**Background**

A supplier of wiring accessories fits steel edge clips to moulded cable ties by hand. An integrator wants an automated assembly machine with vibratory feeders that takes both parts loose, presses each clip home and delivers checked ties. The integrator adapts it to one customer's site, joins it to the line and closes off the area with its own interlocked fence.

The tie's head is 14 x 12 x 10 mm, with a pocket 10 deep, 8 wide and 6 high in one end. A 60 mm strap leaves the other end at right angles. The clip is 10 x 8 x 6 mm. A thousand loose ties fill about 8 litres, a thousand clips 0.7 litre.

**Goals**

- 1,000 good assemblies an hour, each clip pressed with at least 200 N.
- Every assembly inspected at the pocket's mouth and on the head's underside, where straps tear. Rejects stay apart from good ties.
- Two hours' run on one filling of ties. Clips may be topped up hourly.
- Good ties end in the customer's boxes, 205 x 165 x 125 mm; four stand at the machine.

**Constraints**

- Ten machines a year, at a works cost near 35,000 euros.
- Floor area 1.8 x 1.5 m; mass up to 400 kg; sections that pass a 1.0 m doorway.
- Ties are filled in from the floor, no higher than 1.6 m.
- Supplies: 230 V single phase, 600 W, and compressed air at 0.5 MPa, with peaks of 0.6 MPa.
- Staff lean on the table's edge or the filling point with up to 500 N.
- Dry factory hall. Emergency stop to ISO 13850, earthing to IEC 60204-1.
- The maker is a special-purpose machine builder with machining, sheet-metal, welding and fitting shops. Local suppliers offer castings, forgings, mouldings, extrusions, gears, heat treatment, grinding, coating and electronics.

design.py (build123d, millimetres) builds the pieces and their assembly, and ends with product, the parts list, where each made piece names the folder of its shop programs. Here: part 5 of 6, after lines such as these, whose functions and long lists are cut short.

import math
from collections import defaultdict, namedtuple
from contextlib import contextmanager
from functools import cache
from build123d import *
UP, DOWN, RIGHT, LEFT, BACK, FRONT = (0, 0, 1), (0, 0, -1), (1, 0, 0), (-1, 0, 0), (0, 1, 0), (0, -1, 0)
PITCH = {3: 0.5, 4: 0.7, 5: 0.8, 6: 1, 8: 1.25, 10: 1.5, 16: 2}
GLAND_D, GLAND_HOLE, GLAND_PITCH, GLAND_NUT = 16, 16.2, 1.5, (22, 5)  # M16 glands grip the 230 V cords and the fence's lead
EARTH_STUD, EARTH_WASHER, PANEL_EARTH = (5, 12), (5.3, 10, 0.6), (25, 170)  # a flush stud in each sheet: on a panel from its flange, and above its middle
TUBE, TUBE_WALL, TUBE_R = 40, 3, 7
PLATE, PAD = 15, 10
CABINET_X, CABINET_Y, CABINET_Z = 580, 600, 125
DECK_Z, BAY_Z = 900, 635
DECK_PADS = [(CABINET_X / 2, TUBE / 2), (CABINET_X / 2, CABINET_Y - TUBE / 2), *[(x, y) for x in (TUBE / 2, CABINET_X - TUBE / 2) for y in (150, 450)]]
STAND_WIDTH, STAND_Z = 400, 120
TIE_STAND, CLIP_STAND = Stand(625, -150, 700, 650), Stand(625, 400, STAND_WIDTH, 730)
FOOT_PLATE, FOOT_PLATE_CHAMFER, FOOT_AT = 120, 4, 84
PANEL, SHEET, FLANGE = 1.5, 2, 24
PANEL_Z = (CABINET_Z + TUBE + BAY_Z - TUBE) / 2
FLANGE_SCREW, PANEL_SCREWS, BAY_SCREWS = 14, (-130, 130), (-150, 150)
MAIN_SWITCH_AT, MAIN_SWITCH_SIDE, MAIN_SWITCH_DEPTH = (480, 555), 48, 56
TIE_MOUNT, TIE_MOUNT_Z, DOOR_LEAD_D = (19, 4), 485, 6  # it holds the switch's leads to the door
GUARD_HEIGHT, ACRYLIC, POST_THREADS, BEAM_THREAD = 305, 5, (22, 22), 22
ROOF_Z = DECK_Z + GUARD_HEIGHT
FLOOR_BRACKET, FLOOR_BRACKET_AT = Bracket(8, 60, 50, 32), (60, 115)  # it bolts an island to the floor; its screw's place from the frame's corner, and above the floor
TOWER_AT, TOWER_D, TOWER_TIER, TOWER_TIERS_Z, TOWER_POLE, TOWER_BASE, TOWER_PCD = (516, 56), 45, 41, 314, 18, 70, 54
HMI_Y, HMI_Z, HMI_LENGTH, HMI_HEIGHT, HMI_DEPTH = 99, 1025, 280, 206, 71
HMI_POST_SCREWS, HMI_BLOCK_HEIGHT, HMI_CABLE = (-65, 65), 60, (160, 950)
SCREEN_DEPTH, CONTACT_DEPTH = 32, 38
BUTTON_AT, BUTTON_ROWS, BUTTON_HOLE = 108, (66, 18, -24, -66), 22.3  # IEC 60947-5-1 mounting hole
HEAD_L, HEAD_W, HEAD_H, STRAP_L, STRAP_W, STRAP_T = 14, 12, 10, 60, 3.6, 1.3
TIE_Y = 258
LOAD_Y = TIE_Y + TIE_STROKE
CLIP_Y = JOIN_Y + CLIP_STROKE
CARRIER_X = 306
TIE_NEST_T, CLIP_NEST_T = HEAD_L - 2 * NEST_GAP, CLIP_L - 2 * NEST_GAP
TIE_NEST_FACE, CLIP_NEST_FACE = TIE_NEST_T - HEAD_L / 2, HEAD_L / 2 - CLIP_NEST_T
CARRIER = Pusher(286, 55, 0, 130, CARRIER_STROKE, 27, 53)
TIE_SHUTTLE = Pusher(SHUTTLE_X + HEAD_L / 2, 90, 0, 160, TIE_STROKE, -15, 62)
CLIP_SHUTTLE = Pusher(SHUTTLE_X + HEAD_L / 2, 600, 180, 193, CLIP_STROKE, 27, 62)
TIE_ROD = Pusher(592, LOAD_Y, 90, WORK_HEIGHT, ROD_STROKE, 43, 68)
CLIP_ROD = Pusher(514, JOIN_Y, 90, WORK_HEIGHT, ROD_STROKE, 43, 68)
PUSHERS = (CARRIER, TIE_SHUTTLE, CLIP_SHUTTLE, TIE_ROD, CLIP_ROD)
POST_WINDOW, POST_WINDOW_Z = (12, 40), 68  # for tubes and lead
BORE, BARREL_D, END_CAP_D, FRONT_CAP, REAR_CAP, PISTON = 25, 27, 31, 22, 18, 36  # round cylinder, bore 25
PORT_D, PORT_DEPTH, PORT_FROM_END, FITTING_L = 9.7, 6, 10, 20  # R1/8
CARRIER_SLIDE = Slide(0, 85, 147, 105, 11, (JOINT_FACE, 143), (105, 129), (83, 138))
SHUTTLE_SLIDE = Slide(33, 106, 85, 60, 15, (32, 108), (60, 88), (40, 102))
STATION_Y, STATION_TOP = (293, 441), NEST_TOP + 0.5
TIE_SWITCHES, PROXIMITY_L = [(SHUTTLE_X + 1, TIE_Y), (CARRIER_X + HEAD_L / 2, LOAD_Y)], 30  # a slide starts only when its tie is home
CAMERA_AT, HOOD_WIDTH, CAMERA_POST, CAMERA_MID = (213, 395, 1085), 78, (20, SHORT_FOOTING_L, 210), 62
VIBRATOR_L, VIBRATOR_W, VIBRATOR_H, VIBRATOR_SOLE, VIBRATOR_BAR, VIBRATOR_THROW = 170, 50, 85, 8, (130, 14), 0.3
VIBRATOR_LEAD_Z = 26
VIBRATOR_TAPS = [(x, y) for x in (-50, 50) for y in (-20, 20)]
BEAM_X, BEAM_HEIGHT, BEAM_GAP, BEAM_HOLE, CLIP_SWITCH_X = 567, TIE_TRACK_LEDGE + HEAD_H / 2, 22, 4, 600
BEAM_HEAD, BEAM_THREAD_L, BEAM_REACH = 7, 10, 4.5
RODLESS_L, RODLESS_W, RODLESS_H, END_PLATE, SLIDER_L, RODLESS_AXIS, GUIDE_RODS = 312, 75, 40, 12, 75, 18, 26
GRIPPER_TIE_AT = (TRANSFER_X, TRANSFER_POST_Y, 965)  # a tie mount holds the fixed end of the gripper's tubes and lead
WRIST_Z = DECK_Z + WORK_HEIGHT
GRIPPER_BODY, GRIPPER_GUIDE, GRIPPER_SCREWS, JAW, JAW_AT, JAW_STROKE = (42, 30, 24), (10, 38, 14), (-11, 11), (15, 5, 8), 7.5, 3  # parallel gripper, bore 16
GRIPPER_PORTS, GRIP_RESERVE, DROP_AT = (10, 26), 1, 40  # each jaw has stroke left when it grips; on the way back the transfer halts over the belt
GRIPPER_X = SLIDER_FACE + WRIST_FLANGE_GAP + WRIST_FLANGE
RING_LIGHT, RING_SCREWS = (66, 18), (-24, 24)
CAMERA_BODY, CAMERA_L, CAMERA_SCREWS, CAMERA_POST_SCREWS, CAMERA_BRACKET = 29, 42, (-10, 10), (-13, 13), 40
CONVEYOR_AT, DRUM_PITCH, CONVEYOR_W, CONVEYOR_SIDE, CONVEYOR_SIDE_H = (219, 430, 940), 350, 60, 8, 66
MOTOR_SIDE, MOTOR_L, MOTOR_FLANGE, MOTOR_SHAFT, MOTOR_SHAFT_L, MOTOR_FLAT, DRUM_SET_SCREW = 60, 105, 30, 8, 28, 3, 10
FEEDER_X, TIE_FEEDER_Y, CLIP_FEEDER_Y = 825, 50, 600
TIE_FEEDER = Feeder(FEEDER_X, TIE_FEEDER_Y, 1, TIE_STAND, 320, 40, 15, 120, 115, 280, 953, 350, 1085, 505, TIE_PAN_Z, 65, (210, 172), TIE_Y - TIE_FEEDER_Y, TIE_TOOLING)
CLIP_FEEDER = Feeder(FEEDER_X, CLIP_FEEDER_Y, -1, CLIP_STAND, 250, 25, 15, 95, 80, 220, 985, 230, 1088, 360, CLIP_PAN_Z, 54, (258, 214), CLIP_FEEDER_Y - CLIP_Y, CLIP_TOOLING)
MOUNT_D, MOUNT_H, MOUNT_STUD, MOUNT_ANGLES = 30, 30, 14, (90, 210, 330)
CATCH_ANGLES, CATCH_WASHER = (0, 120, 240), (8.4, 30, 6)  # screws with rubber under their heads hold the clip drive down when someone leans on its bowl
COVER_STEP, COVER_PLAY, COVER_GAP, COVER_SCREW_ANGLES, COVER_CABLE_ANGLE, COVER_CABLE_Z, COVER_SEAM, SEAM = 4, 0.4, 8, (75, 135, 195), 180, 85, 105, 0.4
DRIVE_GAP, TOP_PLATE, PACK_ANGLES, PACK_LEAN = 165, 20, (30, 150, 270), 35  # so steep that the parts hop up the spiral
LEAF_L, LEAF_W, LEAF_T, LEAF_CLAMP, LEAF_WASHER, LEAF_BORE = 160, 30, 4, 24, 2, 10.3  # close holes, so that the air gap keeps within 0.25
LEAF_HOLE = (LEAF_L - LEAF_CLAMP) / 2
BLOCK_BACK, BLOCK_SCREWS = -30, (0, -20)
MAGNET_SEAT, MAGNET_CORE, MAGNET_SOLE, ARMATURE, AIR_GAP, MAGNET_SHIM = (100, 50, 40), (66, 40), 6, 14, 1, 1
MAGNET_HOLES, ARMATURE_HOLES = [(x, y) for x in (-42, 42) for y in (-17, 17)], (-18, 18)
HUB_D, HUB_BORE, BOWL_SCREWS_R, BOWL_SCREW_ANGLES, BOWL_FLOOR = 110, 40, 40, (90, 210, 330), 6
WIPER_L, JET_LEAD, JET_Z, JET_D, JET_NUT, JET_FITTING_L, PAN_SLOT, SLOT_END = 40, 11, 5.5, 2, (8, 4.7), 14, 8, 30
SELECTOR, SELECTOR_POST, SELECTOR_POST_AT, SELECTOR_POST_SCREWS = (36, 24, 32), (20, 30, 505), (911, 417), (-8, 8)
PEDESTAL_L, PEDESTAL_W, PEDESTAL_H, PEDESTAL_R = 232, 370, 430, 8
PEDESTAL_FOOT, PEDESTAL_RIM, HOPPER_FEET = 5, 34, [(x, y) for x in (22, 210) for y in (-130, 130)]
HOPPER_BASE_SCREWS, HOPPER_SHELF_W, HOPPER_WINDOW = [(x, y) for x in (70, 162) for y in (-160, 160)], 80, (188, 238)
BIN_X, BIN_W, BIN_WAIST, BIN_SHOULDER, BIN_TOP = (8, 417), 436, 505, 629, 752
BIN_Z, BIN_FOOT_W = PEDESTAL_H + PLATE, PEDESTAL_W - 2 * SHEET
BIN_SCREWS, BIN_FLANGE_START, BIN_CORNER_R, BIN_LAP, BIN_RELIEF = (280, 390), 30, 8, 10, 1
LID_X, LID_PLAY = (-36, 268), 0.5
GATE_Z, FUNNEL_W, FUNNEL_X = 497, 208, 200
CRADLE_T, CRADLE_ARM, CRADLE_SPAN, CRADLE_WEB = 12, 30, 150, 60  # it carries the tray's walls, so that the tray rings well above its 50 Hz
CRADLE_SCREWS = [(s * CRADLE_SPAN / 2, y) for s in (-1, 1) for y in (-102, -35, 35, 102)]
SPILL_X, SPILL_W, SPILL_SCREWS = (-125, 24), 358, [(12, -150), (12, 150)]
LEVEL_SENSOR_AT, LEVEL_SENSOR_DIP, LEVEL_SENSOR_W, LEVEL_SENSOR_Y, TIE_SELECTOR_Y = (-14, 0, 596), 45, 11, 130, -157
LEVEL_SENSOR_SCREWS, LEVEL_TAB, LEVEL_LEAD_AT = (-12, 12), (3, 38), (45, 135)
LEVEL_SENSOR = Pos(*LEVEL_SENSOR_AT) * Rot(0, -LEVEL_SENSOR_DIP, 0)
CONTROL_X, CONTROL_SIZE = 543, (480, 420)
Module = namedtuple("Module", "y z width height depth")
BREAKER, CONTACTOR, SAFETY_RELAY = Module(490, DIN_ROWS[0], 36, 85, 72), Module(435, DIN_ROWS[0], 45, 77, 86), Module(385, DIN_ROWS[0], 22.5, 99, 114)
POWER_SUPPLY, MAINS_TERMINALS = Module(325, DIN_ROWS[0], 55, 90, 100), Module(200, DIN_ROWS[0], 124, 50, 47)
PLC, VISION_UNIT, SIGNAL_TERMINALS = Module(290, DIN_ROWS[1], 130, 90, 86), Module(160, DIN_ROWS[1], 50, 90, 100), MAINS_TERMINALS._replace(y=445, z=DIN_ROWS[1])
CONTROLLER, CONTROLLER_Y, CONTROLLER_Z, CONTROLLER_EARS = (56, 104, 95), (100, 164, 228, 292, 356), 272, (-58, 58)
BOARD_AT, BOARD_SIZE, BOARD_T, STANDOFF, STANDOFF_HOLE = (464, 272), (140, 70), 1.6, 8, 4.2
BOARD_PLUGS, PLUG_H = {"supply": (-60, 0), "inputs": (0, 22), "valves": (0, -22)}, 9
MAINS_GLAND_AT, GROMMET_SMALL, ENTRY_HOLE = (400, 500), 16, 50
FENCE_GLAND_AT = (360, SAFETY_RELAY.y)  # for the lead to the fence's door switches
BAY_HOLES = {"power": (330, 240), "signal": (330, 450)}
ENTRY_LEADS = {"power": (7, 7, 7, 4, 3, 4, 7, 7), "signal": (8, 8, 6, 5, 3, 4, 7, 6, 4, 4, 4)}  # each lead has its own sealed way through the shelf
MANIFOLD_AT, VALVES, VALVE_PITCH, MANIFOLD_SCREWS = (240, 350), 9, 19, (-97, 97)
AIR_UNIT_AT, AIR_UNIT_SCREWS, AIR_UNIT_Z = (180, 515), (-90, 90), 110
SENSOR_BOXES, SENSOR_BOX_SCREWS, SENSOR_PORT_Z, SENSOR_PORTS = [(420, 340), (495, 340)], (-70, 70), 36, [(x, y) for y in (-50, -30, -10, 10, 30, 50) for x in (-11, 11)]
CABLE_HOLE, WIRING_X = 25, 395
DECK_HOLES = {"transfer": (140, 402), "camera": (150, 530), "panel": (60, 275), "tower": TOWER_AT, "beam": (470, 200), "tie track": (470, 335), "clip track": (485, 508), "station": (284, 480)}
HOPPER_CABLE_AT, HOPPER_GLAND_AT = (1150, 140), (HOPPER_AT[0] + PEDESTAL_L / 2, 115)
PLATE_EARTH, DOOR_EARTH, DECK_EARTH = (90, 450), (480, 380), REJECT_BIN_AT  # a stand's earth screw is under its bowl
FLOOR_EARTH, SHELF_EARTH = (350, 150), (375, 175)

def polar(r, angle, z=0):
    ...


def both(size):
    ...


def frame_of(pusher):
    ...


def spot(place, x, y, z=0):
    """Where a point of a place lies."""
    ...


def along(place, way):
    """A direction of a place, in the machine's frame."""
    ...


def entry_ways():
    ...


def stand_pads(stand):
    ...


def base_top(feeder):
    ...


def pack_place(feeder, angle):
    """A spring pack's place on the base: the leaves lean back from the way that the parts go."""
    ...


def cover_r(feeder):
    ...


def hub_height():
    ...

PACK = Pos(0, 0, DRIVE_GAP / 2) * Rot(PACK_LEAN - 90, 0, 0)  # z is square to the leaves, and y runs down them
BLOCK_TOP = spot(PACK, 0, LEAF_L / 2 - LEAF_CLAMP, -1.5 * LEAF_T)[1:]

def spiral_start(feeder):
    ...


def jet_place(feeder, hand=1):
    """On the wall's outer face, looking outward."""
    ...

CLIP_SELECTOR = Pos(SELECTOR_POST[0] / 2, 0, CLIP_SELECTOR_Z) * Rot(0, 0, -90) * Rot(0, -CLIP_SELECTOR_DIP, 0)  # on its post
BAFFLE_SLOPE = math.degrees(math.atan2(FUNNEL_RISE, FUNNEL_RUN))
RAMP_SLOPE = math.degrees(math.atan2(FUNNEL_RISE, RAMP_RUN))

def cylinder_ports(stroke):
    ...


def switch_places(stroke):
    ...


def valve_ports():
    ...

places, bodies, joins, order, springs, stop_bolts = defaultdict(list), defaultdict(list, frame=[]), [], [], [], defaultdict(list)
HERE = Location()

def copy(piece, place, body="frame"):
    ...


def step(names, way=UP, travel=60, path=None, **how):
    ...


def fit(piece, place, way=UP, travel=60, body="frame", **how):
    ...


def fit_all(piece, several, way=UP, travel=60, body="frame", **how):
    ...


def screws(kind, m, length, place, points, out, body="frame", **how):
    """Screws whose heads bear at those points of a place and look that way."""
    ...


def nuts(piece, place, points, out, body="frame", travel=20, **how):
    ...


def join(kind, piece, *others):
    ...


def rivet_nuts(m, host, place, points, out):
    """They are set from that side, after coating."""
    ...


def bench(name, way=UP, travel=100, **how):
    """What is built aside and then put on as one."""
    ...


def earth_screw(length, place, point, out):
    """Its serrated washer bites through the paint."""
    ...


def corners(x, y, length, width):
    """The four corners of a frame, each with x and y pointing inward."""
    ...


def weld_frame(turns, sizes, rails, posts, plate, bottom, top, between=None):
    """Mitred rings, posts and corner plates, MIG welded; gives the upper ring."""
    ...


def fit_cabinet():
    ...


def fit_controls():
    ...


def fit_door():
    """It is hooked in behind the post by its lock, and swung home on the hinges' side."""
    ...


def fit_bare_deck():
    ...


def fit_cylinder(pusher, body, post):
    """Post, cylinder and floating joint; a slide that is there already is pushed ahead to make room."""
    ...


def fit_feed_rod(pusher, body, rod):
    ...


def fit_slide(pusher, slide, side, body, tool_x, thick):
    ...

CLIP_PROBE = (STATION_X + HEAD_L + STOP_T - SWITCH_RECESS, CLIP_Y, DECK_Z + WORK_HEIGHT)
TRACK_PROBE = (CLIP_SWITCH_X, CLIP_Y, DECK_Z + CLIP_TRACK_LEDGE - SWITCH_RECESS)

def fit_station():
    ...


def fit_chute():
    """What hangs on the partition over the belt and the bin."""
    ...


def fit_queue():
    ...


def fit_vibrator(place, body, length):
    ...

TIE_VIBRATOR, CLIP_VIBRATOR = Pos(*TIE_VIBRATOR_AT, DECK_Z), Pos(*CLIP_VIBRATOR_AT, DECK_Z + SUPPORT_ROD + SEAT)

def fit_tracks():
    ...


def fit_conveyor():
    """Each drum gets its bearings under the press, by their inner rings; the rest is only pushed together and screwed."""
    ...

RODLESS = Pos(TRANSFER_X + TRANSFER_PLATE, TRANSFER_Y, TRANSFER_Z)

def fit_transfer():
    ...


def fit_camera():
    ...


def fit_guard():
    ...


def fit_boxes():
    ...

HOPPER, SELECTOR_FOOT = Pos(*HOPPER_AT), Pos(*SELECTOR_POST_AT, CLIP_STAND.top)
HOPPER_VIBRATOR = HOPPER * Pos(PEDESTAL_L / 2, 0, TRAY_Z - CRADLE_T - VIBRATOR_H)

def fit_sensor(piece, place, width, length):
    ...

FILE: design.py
def fit_bowl(feeder, title, body, bowl):
    """TIG welded."""
    floor = fit(f"{title} bowl floor", bowl, body=body)
    spiral = fit(f"{title} bowl spiral", bowl * Rot(0, 0, feeder.hand * spiral_start(feeder)), body=body)
    wall = fit(f"{title} bowl wall", bowl, DOWN, 150, body)
    join("weld", wall, floor, spiral)
    join("weld", pan := fit(f"{title} bowl pan", bowl, body=body), wall)
    join("weld", pan, fit(f"{title} pan skirt", bowl, DOWN, 150, body), fit(f"{title} plough", bowl, body=body))
    join("weld", pan, fit("Lane fence" if feeder is TIE_FEEDER else "Clip lane fence", bowl, body=body))
    jet = bowl * jet_place(feeder, feeder.hand)
    join("weld", wall, fit(f"{title} wiper", bowl, body=body), fit("Jet nut", jet, along(jet, UP), 20, body))
    fit("Jet fitting", jet * Pos(0, 0, JET_NUT[1]), along(jet, UP), 20, body)

def fit_feeder(feeder, kind):
    """A stand with its bowl drive and bowl; the tie feeder's stand carries the hopper too."""
    stand, body, title = feeder.stand, f"{kind} bowl", kind.capitalize()
    turns, top = corners(stand.x, stand.y, stand.length, STAND_WIDTH), stand.top - PLATE - PAD
    rails = ("Long stand rail" if stand.length > STAND_WIDTH else "Short stand rail", "Short stand rail")
    here, bowl = Pos(feeder.x, feeder.y, base_top(feeder)), Pos(feeder.x, feeder.y, feeder.floor_z)
    packs, flip = [here * pack_place(feeder, a) for a in PACK_ANGLES], Pos(0, 0, DRIVE_GAP) * Rot(180, 0, 0)
    with bench(f"{kind} feeder", RIGHT, 300):
        high = weld_frame(turns, (stand.length, STAND_WIDTH), rails, (f"{title} stand post",) * 4, "Foot plate", STAND_Z, top)
        for corner, rail in zip(turns, high):
            join("weld", fit("Pad", corner * Pos(TUBE / 2, TUBE / 2, top)), rail)
        fit_all("Levelling foot", [c * Pos(FOOT_AT, FOOT_AT) for c in turns], DOWN, 100)
        nuts("Foot nut", HERE, [spot(c, FOOT_AT, FOOT_AT, STAND_Z) for c in turns], UP, travel=80)
        with bench(f"{kind} stand top"):
            plate = fit(f"{title} stand top", Pos(stand.x, stand.y, stand.top))
            earth_screw(10, HERE, (feeder.x, feeder.y, stand.top - PLATE), DOWN)
            if feeder is TIE_FEEDER:
                join("snap", fit("Deck grommet", Pos(*HOPPER_CABLE_AT, stand.top - PLATE), UP, 30), plate)
                nuts("Mains gland", HERE, [(*HOPPER_GLAND_AT, stand.top - PLATE)], DOWN)
            else:
                fit("Selector post", SELECTOR_FOOT)
                screws("Cap", 6, 30, SELECTOR_FOOT, [(0, y, -PLATE) for y in SELECTOR_POST_SCREWS], DOWN)
        screws("Cap", 6, 16, Pos(stand.x, stand.y), [(x, y, stand.top - 6.5) for x, y in stand_pads(stand)], UP)
        with bench(f"{kind} drive"):
            fit(f"{title} drive base", here)
            mounts = [polar(feeder.mounts_r, a, stand.top - base_top(feeder)) for a in MOUNT_ANGLES]
            fit_all("Rubber mount", [here * Pos(*q) for q in mounts], DOWN, 30)
            fit("Magnet seat", here)
            fit("Magnet shim", here * Pos(0, 0, MAGNET_SEAT[2]))
            step([copy("Feeder magnet", magnet := here * Pos(0, 0, MAGNET_SEAT[2] + MAGNET_SHIM)), copy("Armature", here * Pos(0, 0, DRIVE_GAP), body)])
            screws("Cap", 6, 60, magnet, [(x, y, MAGNET_SOLE) for x, y in MAGNET_HOLES], UP)
            heads = lambda several: [spot(q, 0, y, BLOCK_TOP[1] - 8.5) for q in several for y in BLOCK_SCREWS]
            fit_all("Spring block", packs)
            screws("Cap", 8, 40, HERE, heads(packs), UP)
            with bench(f"{kind} top plate"):
                fit(f"{title} top plate", here * Pos(0, 0, DRIVE_GAP), body=body)
                fit_all("Spring block", [q * flip for q in packs], DOWN, body=body)
                screws("Cap", 8, 40, HERE, heads([q * flip for q in packs]), DOWN, body)
            screws("Cap", 6, 25, here, [(x, 0, DRIVE_GAP + TOP_PLATE - 6.5) for x in ARMATURE_HOLES], UP, body)
            for pack in packs:
                ends, outward = {"frame": pack * PACK, body: pack * flip * PACK}, along(pack, (feeder.hand, 0, 0))
                for z in (-1.5 * LEAF_T, 0.5 * LEAF_T):
                    leaf = fit("Spring leaf", pack * PACK * Pos(0, 0, z), outward)
                    springs.append({"copy": leaf, "from": ["frame", spot(pack * PACK, 0, LEAF_HOLE, z + LEAF_T / 2)], "to": [body, spot(pack * PACK, 0, -LEAF_HOLE, z + LEAF_T / 2)]})
                for owner, end in ends.items():
                    fit("Leaf spacer", end * Pos(0, LEAF_HOLE, -0.5 * LEAF_T), outward, body=owner)
                    fit("Washer M10", end * Pos(0, LEAF_HOLE, 1.5 * LEAF_T), outward, body=owner)
                    screws("Cap", 10, 30, end, [(0, LEAF_HOLE, 1.5 * LEAF_T + LEAF_WASHER)], UP, owner)
            with bench(f"{kind} cover", UP, 260):
                fit(f"{title} drive cover", cover := here * Pos(0, 0, -feeder.step))
                inside = math.sqrt((cover_r(feeder) - PANEL) ** 2 - (GLAND_NUT[0] / 2) ** 2)
                nuts("Mains gland", cover, [polar(cover_r(feeder), COVER_CABLE_ANGLE, COVER_CABLE_Z)], polar(1, COVER_CABLE_ANGLE))
                way = polar(-1, COVER_CABLE_ANGLE)
                fit("Gland nut", cover * Plane(origin=polar(inside, COVER_CABLE_ANGLE, COVER_CABLE_Z), x_dir=UP, z_dir=way).location, way, 20)
            for a in COVER_SCREW_ANGLES:
                earth_screw(10, here, polar(cover_r(feeder), a, -feeder.step / 2), polar(1, a))
        screws("Cap", 8, 25, here * Pos(0, 0, -PLATE), mounts, DOWN)
        if feeder is CLIP_FEEDER:
            catches = [polar(feeder.mounts_r, a, stand.top - PLATE - base_top(feeder)) for a in CATCH_ANGLES]
            nuts("Catch washer", here, catches, DOWN)
            screws("Cap", 8, 65, here * Pos(0, 0, -CATCH_WASHER[2]), catches, DOWN)
        if feeder is TIE_FEEDER:
            fit("Bowl hub", bowl * Pos(0, 0, -hub_height()), body=body)
        with bench(body):
            fit_bowl(feeder, title, body, bowl)
        screws("Cap", 8, 55 if feeder is TIE_FEEDER else 20, bowl, [polar(BOWL_SCREWS_R, a, BOWL_FLOOR) for a in BOWL_SCREW_ANGLES], UP, body)
        if feeder is TIE_FEEDER:
            fit_hopper()
        else:
            fit_sensor("Selector sensor", SELECTOR_FOOT * CLIP_SELECTOR, SELECTOR[1], 30)


def fit_hopper():
    with bench("pedestal", UP, 600):  # TIG welded
        foot = fit("Pedestal foot", HOPPER)
        halves = [fit("Pedestal half", HOPPER * Pos(PEDESTAL_L / 2, 0) * Rot(0, 0, 90 + 90 * s), (0, s, 0), 200) for s in (-1, 1)]
        join("weld", foot, *halves)
        join("weld", *halves)
        join("weld", fit("Vibrator shelf", HOPPER_VIBRATOR, UP, 160), *halves)
        for half, turn in zip(halves[::-1], (0, 180)):
            join("weld", fit("Pedestal ledge", HOPPER * Pos(PEDESTAL_L / 2, 0, PEDESTAL_H) * Rot(0, 0, turn), UP, 100), half)
    screws("Cap", 6, 16, HOPPER, [(x, y, PEDESTAL_FOOT) for x, y in HOPPER_FEET], UP)
    fit_vibrator(HOPPER_VIBRATOR, "hopper tray", 16)
    fit("Tray cradle", cradle := HOPPER_VIBRATOR * Pos(0, 0, VIBRATOR_H), UP, 100, "hopper tray")
    screws("Sunk", 4, 20, cradle, [(x, y, CRADLE_T) for x, y in VIBRATOR_TAPS], UP, "hopper tray")
    fit("Hopper base", HOPPER * Pos(0, 0, BIN_Z), UP, 100)
    screws("Cap", 5, 16, HOPPER, [(x, y, BIN_Z - 5.5) for x, y in HOPPER_BASE_SCREWS], UP)
    fit("Spill guard", HOPPER, UP, 100)
    screws("Button", 5, 12, HOPPER, [(x, y, BIN_Z + SHEET) for x, y in SPILL_SCREWS], UP)
    fit("Hopper tray", HOPPER, UP, 100, "hopper tray")
    screws("Button", 4, 10, cradle, [(x, y, CRADLE_T + SHEET) for x, y in CRADLE_SCREWS], UP, "hopper tray")
    with bench("bin"):  # TIG welded
        walls = [fit("Bin end wall", HOPPER * Pos(BIN_X[1] - SHEET, 0))]
        sides = [fit(piece, HOPPER, LEFT) for piece in ("Back bin side", "Front bin side")]
        walls.append(fit("Bin gate wall", HOPPER * Pos(BIN_X[0], 0), LEFT))
        middle = HOPPER * Pos(sum(BIN_X) / 2, 0, GATE_Z)
        slope, over = Pos(0, FUNNEL_W / 2) * Rot(BAFFLE_SLOPE, 0, 0), Pos(0, 0, SHEET) * Rot(0, 180, 0)
        baffles = [fit("Bin baffle", middle * place, UP, 280) for place in (slope, Rot(0, 0, 180) * slope * over)]
        for wall in walls:
            join("weld", wall, *sides, *baffles)
        join("weld", fit("Bin ramp", HOPPER * Pos(FUNNEL_X, 0, GATE_Z) * Rot(0, -RAMP_SLOPE, 0), UP, 280), *baffles)
        join("weld", fit("Bin top", HOPPER * Pos(0, 0, BIN_TOP)), walls[0], *sides)
        join("weld", walls[1], *fit_all("Level sensor tab", [HOPPER * Pos(0, y) for y in (LEVEL_SENSOR_Y, TIE_SELECTOR_Y)], LEFT))
        for side, y in zip(sides[::-1], both(BIN_FOOT_W - 2 * FLANGE_SCREW)):
            rivet_nuts(4, side, HOPPER, [(x, y, BIN_Z) for x in BIN_SCREWS], DOWN)
        fit_sensor("Level sensor", HOPPER * Pos(0, LEVEL_SENSOR_Y) * LEVEL_SENSOR, LEVEL_SENSOR_W, 14)
        fit_sensor("Selector sensor", HOPPER * Pos(0, TIE_SELECTOR_Y) * LEVEL_SENSOR, SELECTOR[1], 30)
    screws("Button", 4, 20, HOPPER, [(x, y, PEDESTAL_H) for x in BIN_SCREWS for y in both(BIN_FOOT_W - 2 * FLANGE_SCREW)], DOWN)
    with bench("lid", UP, 140):
        join("rests", lid := fit("Hopper lid", HOPPER * Pos(0, 0, BIN_TOP)), *sides)
        join("weld", lid, fit("Lid stop", HOPPER * Pos(BIN_X[0] + SHEET + LID_PLAY, 0, BIN_TOP), DOWN))


def fit_floor_brackets():
    """At the site, at two opposite corners of each island; M10 anchors then hold their feet."""
    x, z = FLOOR_BRACKET_AT
    for island in ((0, 0, CABINET_X, CABINET_Y), *((s.x, s.y, s.length, STAND_WIDTH) for s in (CLIP_STAND, TIE_STAND))):
        for corner in corners(*island)[::2]:
            fit("Floor bracket", place := corner * Pos(x, 0) * Rot(0, 0, -90), along(place, RIGHT))
            screws("Cap", 6, 20, place, [(FLOOR_BRACKET.t, 0, z)], RIGHT)


def fit_machine():
    fit_cabinet()
    fit_controls()
    fit_door()
    with bench("deck"):  # on trestles
        fit_bare_deck()
        fit_feed_rod(TIE_ROD, "tie pusher", "Tie pusher")
        fit_feed_rod(CLIP_ROD, "clip rod", "Clip rod")
        fit_slide(CARRIER, CARRIER_SLIDE, -1, "carrier", CARRIER_X - CARRIER.x, HEAD_L)
        fit_slide(TIE_SHUTTLE, SHUTTLE_SLIDE, 1, "tie shuttle", TIE_NEST_FACE, TIE_NEST_T)
        fit_slide(CLIP_SHUTTLE, SHUTTLE_SLIDE, -1, "clip shuttle", CLIP_NEST_FACE, CLIP_NEST_T)
        fit_station()
        fit_conveyor()
        fit_chute()
        fit_camera()
    screws("Cap", 6, 16, HERE, [(x, y, DECK_Z - 6.5) for x, y in DECK_PADS], UP)
    for pusher, body in ((TIE_SHUTTLE, "tie shuttle"), (CLIP_SHUTTLE, "clip shuttle"), (CARRIER, "carrier")):
        fit_cylinder(pusher, body, f"{body.capitalize()} post")
    fit_queue()
    fit_tracks()
    fit_transfer()
    fit_guard()
    fit_boxes()
    fit_feeder(CLIP_FEEDER, "clip")
    fit_feeder(TIE_FEEDER, "tie")
    fit_floor_brackets()


# ---------------------------------------------------------------- tubes and leads

AIR, BLACK, GREY, WIRE, EARTH = "#9fd8e8 plastic", "black rubber", "grey plastic", "#2848b0 plastic", "#90c020 plastic"


def cable(d, finish, *route, body="frame"):
    """A run from that body through corner points on the frame, each bent to a little over three diameters."""
    points = [Vector(*p) for p in route]
    ways = [(b - a).normalized() for a, b in zip(points, points[1:])]
    through = [(points[0], ways[0])]
    for corner, before, after in zip(points[1:], ways, ways[1:]):
        reach = 3.3 * d * math.tan(math.radians(before.get_angle(after)) / 2)
        through += [(corner - before * reach, before), (corner + after * reach, after)] if reach > 0.5 else []
    through.append((points[-1], ways[-1]))
    return {"d": d, "finish": finish, "through": [["frame" if k else body, [round(v, 1) for v in p], [round(v, 3) for v in w]] for k, (p, w) in enumerate(through)]}


def across(start, level, end):
    """From under a hole in the deck along one level of the open bay, and down to the end."""
    return [(*start[:2], level), (*end[:2], level), end]


def face(module, dy=0, dz=0):
    """The way in to a terminal on the front of a module."""
    return [(WIRING_X, module.y + dy, module.z + dz), (CONTROL_X - module.depth, module.y + dy, module.z + dz)]


def inward(hole, way, finish, route, module, *offset):
    """A lead whose route ends on a level of the open bay, on through its way in one of the shelf's entry plates to a module."""
    (x, y, _), end = spot(Pos(*BAY_HOLES[hole]), *entry_ways()[way]), face(module, *offset)
    return cable(ENTRY_LEADS[hole][way], finish, *route, (x, y, route[-1][2]), (x, y, end[0][2]), *end)


def link(d, first, second):
    return cable(d, WIRE, *first[::-1], *second)


def hole(name, dx=0, dy=0):
    return (DECK_HOLES[name][0] + dx, DECK_HOLES[name][1] + dy)


GAP_X = (CABINET_X + TIE_STAND.x) / 2
VALVE_PORTS = [[spot(Pos(*MANIFOLD_AT, BAY_Z), *q) for q in pair] for pair in valve_ports()]
SOCKETS = [(u + x, v + y, BAY_Z + SENSOR_PORT_Z) for u, v in SENSOR_BOXES for x, y in SENSOR_PORTS]
CONTROLLERS = [Module(y, CONTROLLER_Z, *CONTROLLER) for y in CONTROLLER_Y]
BOARD = Module(*BOARD_AT, *BOARD_SIZE, STANDOFF - SHEET + BOARD_T + PLUG_H)
PLUGS = {name: (-x, y) for name, (x, y) in BOARD_PLUGS.items()}


def air_runs():
    """The tubes, and the leads that go with them."""
    runs = []
    for k, pusher in enumerate(PUSHERS):  # two tubes and the reed switches' lead of each cylinder
        axis, (ahead, back) = frame_of(pusher) * Pos(0, 0, pusher.height), VALVE_PORTS[k + 2]
        (_, front, z), (_, rear, _) = cylinder_ports(pusher.stroke)
        switch = (switch_places(pusher.stroke)[1], -BARREL_D / 2 - 7)
        for d, finish, (y, start), nest, end in ((6, AIR, (front, z - FITTING_L + 6), 1, ahead), (3, BLACK, switch, 0, SOCKETS[2 * k + 1]), (6, AIR, (rear, z - FITTING_L + 6), -1, back)):
            low = POST_WINDOW_Z - 1 + 5 * nest - pusher.height
            drop = spot(axis, 0, pusher.drop + 7 * nest, low)
            runs.append(cable(d, finish, spot(axis, 0, y, start), spot(axis, 0, y, low), drop, *across(drop, 824 - 21 * k + 7 * nest if nest else 730 + 4 * k, end)))

    for k, (d, finish, x, end) in enumerate(((4, AIR, 7, VALVE_PORTS[1][0]), (4, AIR, 15, VALVE_PORTS[1][1]), (3, BLACK, 23, SOCKETS[0]))):  # rodless cylinder
        start, down = spot(RODLESS, x, (RODLESS_L - END_PLATE) / 2, -RODLESS_W / 2), hole("transfer", 6 * k - 6, 4)
        runs.append(cable(d, finish, start, (*start[:2], 1010), (*down, 1010), *across(down, 850 - 6 * k, end)))
    gripper = (*zip((4, 4), (AIR, AIR), GRIPPER_PORTS, VALVE_PORTS[0]), (3, BLACK, GRIPPER_BODY[0] - 6, SOCKETS[2]))
    for k, (d, finish, x, end) in enumerate(gripper):  # each hangs in a loop from the tie mount, in the middle of the stroke
        down, (u, v, z) = hole("transfer", 5.5 * k - 5.5, -4), spot(Pos(*GRIPPER_TIE_AT), TIE_MOUNT[1] + DOOR_LEAD_D / 2, 4 * k - 4)
        low = DECK_Z + 35 + 5 * k
        runs.append(run := cable(d, finish, (u, v, z + TIE_MOUNT[0] / 2), (u, v, low), (*down, low), *across(down, 866 - 5 * k, end)))
        run["through"].insert(0, ["wrist", [GRIPPER_X + x, LOAD_Y, WRIST_Z - GRIPPER_BODY[2] / 2], DOWN])

    for feeder, body, (x, y), back, level, (_, end) in ((TIE_FEEDER, "tie bowl", (1060, -90), 225, 722, VALVE_PORTS[7]), (CLIP_FEEDER, "clip bowl", (1018, 548), 452, 752, VALVE_PORTS[8])):
        jet = Pos(feeder.x, feeder.y, feeder.floor_z) * jet_place(feeder, feeder.hand) * Pos(0, 0, JET_NUT[1] + JET_FITTING_L)
        start = spot(jet, 0, 0, -8)
        runs.append(cable(4, AIR, start, spot(jet, 0, 0, 15), (x, y, start[2]), (x, y, level), (x, back, level), *across((GAP_X, back), level, end), body=body))

    air, manifold = Pos(*AIR_UNIT_AT, BAY_Z + AIR_UNIT_Z), Pos(*MANIFOLD_AT, BAY_Z)
    drain = spot(air, -15, 0, 24 - AIR_UNIT_Z)
    return runs + [
        cable(8, AIR, spot(air, 80, 0), spot(air, 112, 0), spot(air, 112, -55), spot(manifold, -60, 80, 70), spot(manifold, -60, 80, 13), spot(manifold, -60, 44, 13)),
        cable(4, AIR, drain, *across(drain, BAY_Z + 8, (130, CABINET_Y + 20, 40))),
        cable(3, BLACK, spot(air, 19, 0, 44), *across(spot(air, 19, 0), BAY_Z + AIR_UNIT_Z + 62, SOCKETS[10])),
        inward("signal", 5, BLACK, [spot(air, 51, 0, 44), spot(air, 51, 0, 70)], SAFETY_RELAY, 0, -24),
        inward("signal", 6, GREY, [spot(manifold, 58, 42, 13), spot(manifold, 58, 68, 13), spot(manifold, 10, 90, 66)], BOARD, *PLUGS["valves"]),
    ]


def sensor_runs():
    runs, probe = [], (CLIP_PROBE[0] - PROXIMITY_L, *CLIP_PROBE[1:])
    for k, ((x, y), end) in enumerate(zip(SENSOR_BOXES, ((SIGNAL_TERMINALS, -20), (PLC, 22, 22)))):  # trunks
        start, y1 = (x, y + SENSOR_BOX_SCREWS[1] + 8, BAY_Z + 8), y + 108 + 24 * k
        runs.append(inward("signal", k, GREY, [start, (x, y1, start[2]), (x, y1, BAY_Z + 64 + 12 * k)], *end))
    down = hole("station", -4)
    runs.append(cable(2.5, BLACK, probe, (down[0], *probe[1:]), (down[0], CLIP_Y, 930), (*down, 930), *across(down, 718, SOCKETS[8])))
    for k, (x, y) in enumerate(TIE_SWITCHES):
        top, down = DECK_Z + STATION_TOP + PROXIMITY_L, hole("tie track", -6, 4 * k)
        runs.append(cable(2.5, BLACK, (x, y, top), (x, y, top + 20), (*down, top + 20), *across(down, 698 + 4 * k, SOCKETS[4 + 2 * k])))
    for k, (s, down) in enumerate(((-1, hole("beam")), (1, hole("tie track", 7, 2)))):
        x, y = BEAM_X, TIE_Y + s * (BEAM_GAP + BEAM_REACH + BEAM_HEAD / 2)
        runs.append(cable(2.2, BLACK, (x, y, DECK_Z + BEAM_HEIGHT - 5), (x, y, 945), (x - 45, y + 2 * s, 945), (*down, 945), *across(down, 714 - 4 * k, SOCKETS[12 + 2 * k])))
    x, y, z = TRACK_PROBE
    runs.append(cable(2.5, BLACK, (x, y, z - PROXIMITY_L), *across((x, y), 700, SOCKETS[21]), body="clip track"))

    for k, (y, width, s) in enumerate(((LEVEL_SENSOR_Y, LEVEL_SENSOR_W, 1), (TIE_SELECTOR_Y, SELECTOR[1], -1))):  # down the gate wall and through the pedestal
        sensor, lead = HOPPER * Pos(0, y + width / 2) * LEVEL_SENSOR, spot(HOPPER, LEVEL_LEAD_AT[0], s * LEVEL_LEAD_AT[1], BIN_Z + 24)
        knee, down, low = spot(sensor, 0, 0, -23), (HOPPER_CABLE_AT[0], HOPPER_CABLE_AT[1] + 4 * s), TIE_STAND.top + 40
        runs.append(cable(3, BLACK, spot(sensor, 0, 0, -SELECTOR[2] / 2), knee, (*knee[:2], lead[2]), lead, (*lead[:2], low), (*down, low), (*down, 560), (GAP_X, down[1], 560),
                          *across((GAP_X, down[1]), 706 - 4 * k, SOCKETS[13 + 2 * k])))
    sensor = SELECTOR_FOOT * CLIP_SELECTOR * Pos(0, SELECTOR[1] / 2)
    knee = spot(sensor, 36, 0)
    runs.append(cable(3, BLACK, spot(sensor, 10, 0), knee, (*knee[:2], 742), *across((GAP_X, knee[1]), 742, SOCKETS[19])))

    x, y, z = CAMERA_AT
    return runs + [
        inward("signal", 3, BLACK, [(x, y + CAMERA_MID + CAMERA_L / 2, z), (x, hole("camera")[1], z), (*hole("camera", 6), z), (*hole("camera", 6), 868)], VISION_UNIT, 10),
        inward("signal", 4, BLACK, [(x - RING_LIGHT[0] / 2, y - 9, z), (hole("camera")[0] - 4, y - 9, z), (*hole("camera", -4, -6), z), (*hole("camera", -4, -6), 860)], VISION_UNIT, -10),
    ]


def panel_runs():
    runs = [inward("signal", 7, GREY, [(*TOWER_AT, ROOF_Z + ACRYLIC + TOWER_TIERS_Z - 20), (*TOWER_AT, 812)], SIGNAL_TERMINALS, -45)]
    back, y, z = PANEL - HMI_DEPTH + CONTACT_DEPTH, HMI_Y + BUTTON_AT, HMI_CABLE[1]
    leads = (((SCREEN_DEPTH - HMI_DEPTH, HMI_Y + 40, z + 40), -2.5, -1.5, PLC, (40, 12)), ((back, y - 8, HMI_Z + BUTTON_ROWS[0]), 0, 3, SAFETY_RELAY, (0, 24)),
             ((back, y + 8, HMI_Z + BUTTON_ROWS[2]), 2.5, -1.5, SIGNAL_TERMINALS, (45,)))
    for k, (start, dy, dz, module, offset) in enumerate(leads):
        through, down = (HMI_CABLE[0] + dy, z + dz), hole("panel", 2 * dz, dy)
        runs.append(inward("signal", 8 + k, GREY, [start, (-16, *start[1:]), (-16, *through), (30, *through), (*down, through[1]), (*down, 800 - 6 * k)], module, *offset))
    for a, b in zip(BUTTON_ROWS[1:], BUTTON_ROWS[2:]):
        runs.append(cable(3, WIRE, (back, y - 2, HMI_Z + a - 6), (back + 11, y - 2, HMI_Z + a - 6), (back + 11, y - 2, HMI_Z + b + 6), (back, y - 2, HMI_Z + b + 6)))
    (x, y), end = FENCE_GLAND_AT, face(SAFETY_RELAY, 0, -31)  # to the fence's door switches
    runs.append(cable(6, GREY, (x, CABINET_Y + 60, 40), (x, y, 40), (x, y, end[0][2]), *end))
    return runs


def mains_runs():
    coil = lambda f: (f.x - MAGNET_CORE[0] / 2, f.y, base_top(f) - f.step + COVER_CABLE_Z)
    tie, clip, tray = [spot(place, 0, VIBRATOR_W / 2 + 6, VIBRATOR_LEAD_Z) for place in (TIE_VIBRATOR, CLIP_VIBRATOR, HOPPER_VIBRATOR)]
    feeds = {
        6: [coil(TIE_FEEDER), (GAP_X, *coil(TIE_FEEDER)[1:]), (CABINET_X - 60, TIE_FEEDER.y + 30, coil(TIE_FEEDER)[2])],
        7: [tray, (*HOPPER_GLAND_AT, tray[2]), (*HOPPER_GLAND_AT, 555), (GAP_X, HOPPER_GLAND_AT[1], 555), (GAP_X, HOPPER_GLAND_AT[1], 690)],
        0: [tie, (*hole("tie track"), tie[2]), (*hole("tie track"), 780)],
        2: [clip, (*hole("clip track"), clip[2]), (*hole("clip track"), 770)],
        1: [coil(CLIP_FEEDER), (GAP_X + 40, *coil(CLIP_FEEDER)[1:]), (GAP_X, CLIP_FEEDER.y - 70, 790)],
    }
    runs = [inward("power", way, BLACK, feed, controller, 0, -36) for (way, feed), controller in zip(feeds.items(), CONTROLLERS)]
    motor = (CONVEYOR_AT[0] - CONVEYOR_W / 2 - CONVEYOR_SIDE - 60, CONVEYOR_AT[1] + DRUM_PITCH / 2 - MOTOR_SIDE / 2 + 1, CONVEYOR_AT[2])
    runs.append(inward("signal", 2, BLACK, [motor, (motor[0], motor[1] - 24, motor[2]), (*hole("camera", -4, 4), motor[2]), (*hole("camera", -4, 4), 846)], CONTACTOR, 12, 14))

    (x, y), cord = MAINS_GLAND_AT, face(MAINS_TERMINALS, 54, 6)
    runs.append(cable(8, BLACK, (x, CABINET_Y + 60, 40), (x, y, 40), (x, y, 170), (WIRING_X - 30, cord[0][1], 170), (WIRING_X - 30, *cord[0][1:]), cord[1]))
    for s, end in ((-1, face(MAINS_TERMINALS, 42, -6)), (1, face(BREAKER, 0, 16))):  # to the main switch and back, each with a loop at the hinge
        y, z, x = MAIN_SWITCH_AT[0] + 30 + 10 * s, TIE_MOUNT_Z - 45 + 10 * s, PANEL + TIE_MOUNT[1] + DOOR_LEAD_D / 2
        runs.append(run := cable(DOOR_LEAD_D, BLACK, (170, y, z), (WIRING_X - 90 + 20 * s, y, z), (WIRING_X - 40, *end[0][1:]), end[1]))
        on_door = ((MAIN_SWITCH_DEPTH / 2, MAIN_SWITCH_AT[1] - MAIN_SWITCH_SIDE / 2), (x, TIE_MOUNT_Z + 4), (x, TIE_MOUNT_Z - 4))
        run["through"][:0] = [["door", [u, MAIN_SWITCH_AT[0] + s * DOOR_LEAD_D / 2, v], DOWN] for u, v in on_door]
    return runs


def earth_runs():
    """Each wire has a screw or stud of its own."""
    head, tip, z, y = 0.55 * 5 + EARTH_WASHER[2], EARTH_STUD[1], PANEL_Z + PANEL_EARTH[1], HOPPER_CABLE_AT[1] + 16
    outside = {
        4: [(*DECK_EARTH, DECK_Z - PLATE - head), (*DECK_EARTH, 845)],
        5: [(FEEDER_X, TIE_FEEDER.y, TIE_STAND.top - PLATE - head), (FEEDER_X, TIE_FEEDER.y, 570), (GAP_X, y, 570), (GAP_X, y, 680)],
        3: [(FEEDER_X, CLIP_FEEDER.y, CLIP_STAND.top - PLATE - head), (FEEDER_X, CLIP_FEEDER.y, 650), (GAP_X, 500, 650), (GAP_X, 500, 726)],
    }
    runs = [inward("power", way, EARTH, route, MAINS_TERMINALS, -10 * k, -6) for k, (way, route) in enumerate(outside.items())]
    x, side = CABINET_X - TUBE - PANEL_EARTH[0], CABINET_Y - TUBE - PANEL_EARTH[0]
    sheets = (
        [(x, tip, z), (x, 50, z), (WIRING_X - 25, 50, z)],
        [(*FLOOR_EARTH, CABINET_Z + tip), (*FLOOR_EARTH, 480)],
        [(*SHELF_EARTH, BAY_Z - tip), (*SHELF_EARTH, 560)],
        [(CABINET_X - tip, side, z), (CONTROL_X + 13, side, z), (CONTROL_X + 13, side + 15, z + 25), (WIRING_X - 25, side + 15, z + 25)],
        [(CABINET_X - x, CABINET_Y - tip, z), (CABINET_X - x, side + 10, z), (WIRING_X - 35, side + 10, z + 16)],
    )
    runs += [cable(3, EARTH, *route, *face(MAINS_TERMINALS, 10 * k - 50, 6)) for k, route in enumerate(sheets)]
    runs.append(cable(4, EARTH, *face(MAINS_TERMINALS, -50, -6)[::-1], (WIRING_X, *PLATE_EARTH), (CONTROL_X - head, *PLATE_EARTH)))
    runs.append(strap := cable(3, EARTH, (100, DOOR_EARTH[0] + 40, DOOR_EARTH[1] - 80), (WIRING_X - 40, DOOR_EARTH[0] + 40, DOOR_EARTH[1] - 80), *face(MAINS_TERMINALS, -38, -6)))
    strap["through"].insert(0, ["door", [10, *DOOR_EARTH], RIGHT])
    return runs


def plate_links():
    return [
        link(5, face(BREAKER, 8, -16), face(POWER_SUPPLY, 14, 18)),
        link(6, face(BREAKER, -8, -16), face(CONTACTOR, -12, 14)),
        link(3, face(MAINS_TERMINALS, 30), face(POWER_SUPPLY, -14, 18)),
        link(4, face(MAINS_TERMINALS, 10), face(CONTROLLERS[0], -14, -14)),
        link(6, face(CONTACTOR, 0, -14), face(CONTROLLERS[-1], 14, -14)),
        *[link(5, face(a, -14, -14), face(b, 14, -14)) for a, b in zip(CONTROLLERS[1:], CONTROLLERS)],
        link(4, face(POWER_SUPPLY, 14, -18), face(SIGNAL_TERMINALS, 0)),
        link(4, face(POWER_SUPPLY, -14, -18), face(PLC, 0, 20)),
        link(4, face(SIGNAL_TERMINALS, 20), face(SAFETY_RELAY, 0, 8)),
        link(3, face(SAFETY_RELAY, 0, -8), face(CONTACTOR, -14, -2)),
        link(7, face(SIGNAL_TERMINALS, -56), face(PLC, 50, -12)),
        link(6, face(PLC, 20, -20), face(BOARD, *PLUGS["inputs"])),
        link(4, face(SIGNAL_TERMINALS, 32), face(BOARD, *PLUGS["supply"])),
        link(5, face(PLC, -50, 12), face(VISION_UNIT, 0, 22)),
        *[link(3, face(PLC, -56 + 12 * k, -22), face(c, 20, 12)) for k, c in enumerate(CONTROLLERS)],
    ]


def lay_cables():
    return air_runs() + sensor_runs() + panel_runs() + mains_runs() + earth_runs() + plate_links()


# ---------------------------------------------------------------- parts list

S235, DC01, ALUMINIUM, STAINLESS, ALLOY, TOOL = "mild steel S235", "steel DC01", "aluminium 6061-T6", "stainless steel 304", "alloy steel 42CrMo4", "stainless steel 420"

YELLOW, PLATE_GREY, POST_GREY, GREEN, CYAN, CREAM, PINK = "#f4f000 paint", "#d4d8f2 paint", "#c8d0d4 paint", "#00e400 paint", "#10ecec paint", "#eeeedc paint", "#f48cf4 paint"
MADE = (
    (S235, YELLOW, "Cabinet front rail", "Cabinet side rail", "Cabinet post", "Hinge post", "Bay front rail", "Bay side rail", "Shelf arm", "Long stand rail", "Short stand rail", "Tie stand post", "Clip stand post"),
    (S235, PLATE_GREY, "Pad", "Foot plate", "Castor plate"),
    (DC01, YELLOW, "Front panel", "Feeder side panel", "Door", "Cabinet floor", "Bay shelf"),
    (DC01, PLATE_GREY, "Box shelf"),
    ("galvanised steel DX51D", "zinc steel", "Control plate"),
    ("FR4", "green plastic", "Valve board"),
    (ALUMINIUM, PLATE_GREY, "Deck", "Tie stand top", "Clip stand top", "Hopper base", "Transfer post", "Transfer plate", "Wrist hanger", "Carrier support", "Shuttle support"),
    (ALUMINIUM, POST_GREY, "Carrier post", "Tie shuttle post", "Clip shuttle post", "Feed rod post", "Rod guide", "Camera post", "Operator box block", "Selector post"),
    (ALUMINIUM, "aluminium", "Carrier mount", "Tie shuttle mount", "Clip shuttle mount", "Track spine", "Vibrator seat", "Camera bracket", "Conveyor side", "Conveyor bed", "Conveyor foot",
     "Tie top plate", "Clip top plate", "Bowl hub", "Bearing spacer", "Finger", "Mirror block", "Tray cradle"),
    (ALUMINIUM, CREAM, "Operator box cap"),
    ("aluminium 6063-T6", "#4c0450 paint", "Guard post", "Guard front beam", "Guard side beam"),
    ("acrylic", "clear", "Roof", "Guard side panel", "Partition"),
    (DC01, "zinc steel", "Panel bracket"),
    (S235, "zinc steel", "Beam sensor bracket", "Floor bracket"),
    (DC01, "#f4f4f0 paint", "Operator box shell", "Operator box face"),
    (DC01, CREAM, "Tie drive cover", "Clip drive cover"),
    (DC01, "#d870d8 paint", "Camera hood", "Camera hood cheek"),
    (TOOL, "steel", "Carrier", "Tie shuttle", "Clip shuttle"),
    (ALLOY, "nickel", "Station plate", "Retainer", "Clip stop", "Back exit rail", "Front exit rail", "Back tie rail", "Front tie rail", "Clip track", "Cam plate"),
    (ALLOY, "steel", "Tie pusher", "Clip rod"),
    ("steel C45", "nickel", "Wrist shaft", "Wrist lever", "Drum", "Support rod"),
    (STAINLESS, "stainless steel", "Tie track cover", "Clip track cover", "Drop deflector", "Chute wall", "Pedestal foot", "Pedestal ledge", "Vibrator shelf", "Bin baffle", "Bin ramp"),
    (DC01, "blackened steel", "Magnet shim"),
    ("cast iron", "#70f0dc paint", "Tie drive base", "Clip drive base"),
    (S235, "blackened steel", "Spring block", "Leaf spacer", "Magnet seat"),
    ("spring steel", "blackened steel", "Spring leaf"),
    (STAINLESS, GREEN, "Lane fence", "Clip lane fence",
     *(f"{kind} {piece}" for kind in ("Tie", "Clip") for piece in ("bowl floor", "bowl wall", "bowl spiral", "bowl pan", "pan skirt", "plough", "wiper"))),
    (STAINLESS, "#ecd0ac paint", "Pedestal half", "Hopper lid", "Lid stop"),
    (STAINLESS, "#f4b478 paint", "Back bin side", "Front bin side", "Bin end wall", "Bin gate wall", "Level sensor tab", "Bin top"),
    (STAINLESS, CYAN, "Hopper tray", "Spill guard"),
)
SCREW_STANDARDS = {"Cap": "ISO4762", "Button": "ISO7380", "Sunk": "ISO10642", "Set": "ISO4026"}


def threads(male, d, spots, way, length, pitch=None):
    return [{"male": male, "d": d, "pitch": pitch or PITCH[d], "from": list(p), "to": [u + length * w for u, w in zip(p, way)]} for p in spots]


def unit(name, finish, grams, *tapped_holes, **more):
    return {"bought": name, "finish": finish, "grams": grams} | ({"threads": sum(tapped_holes, [])} if tapped_holes else {}) | more
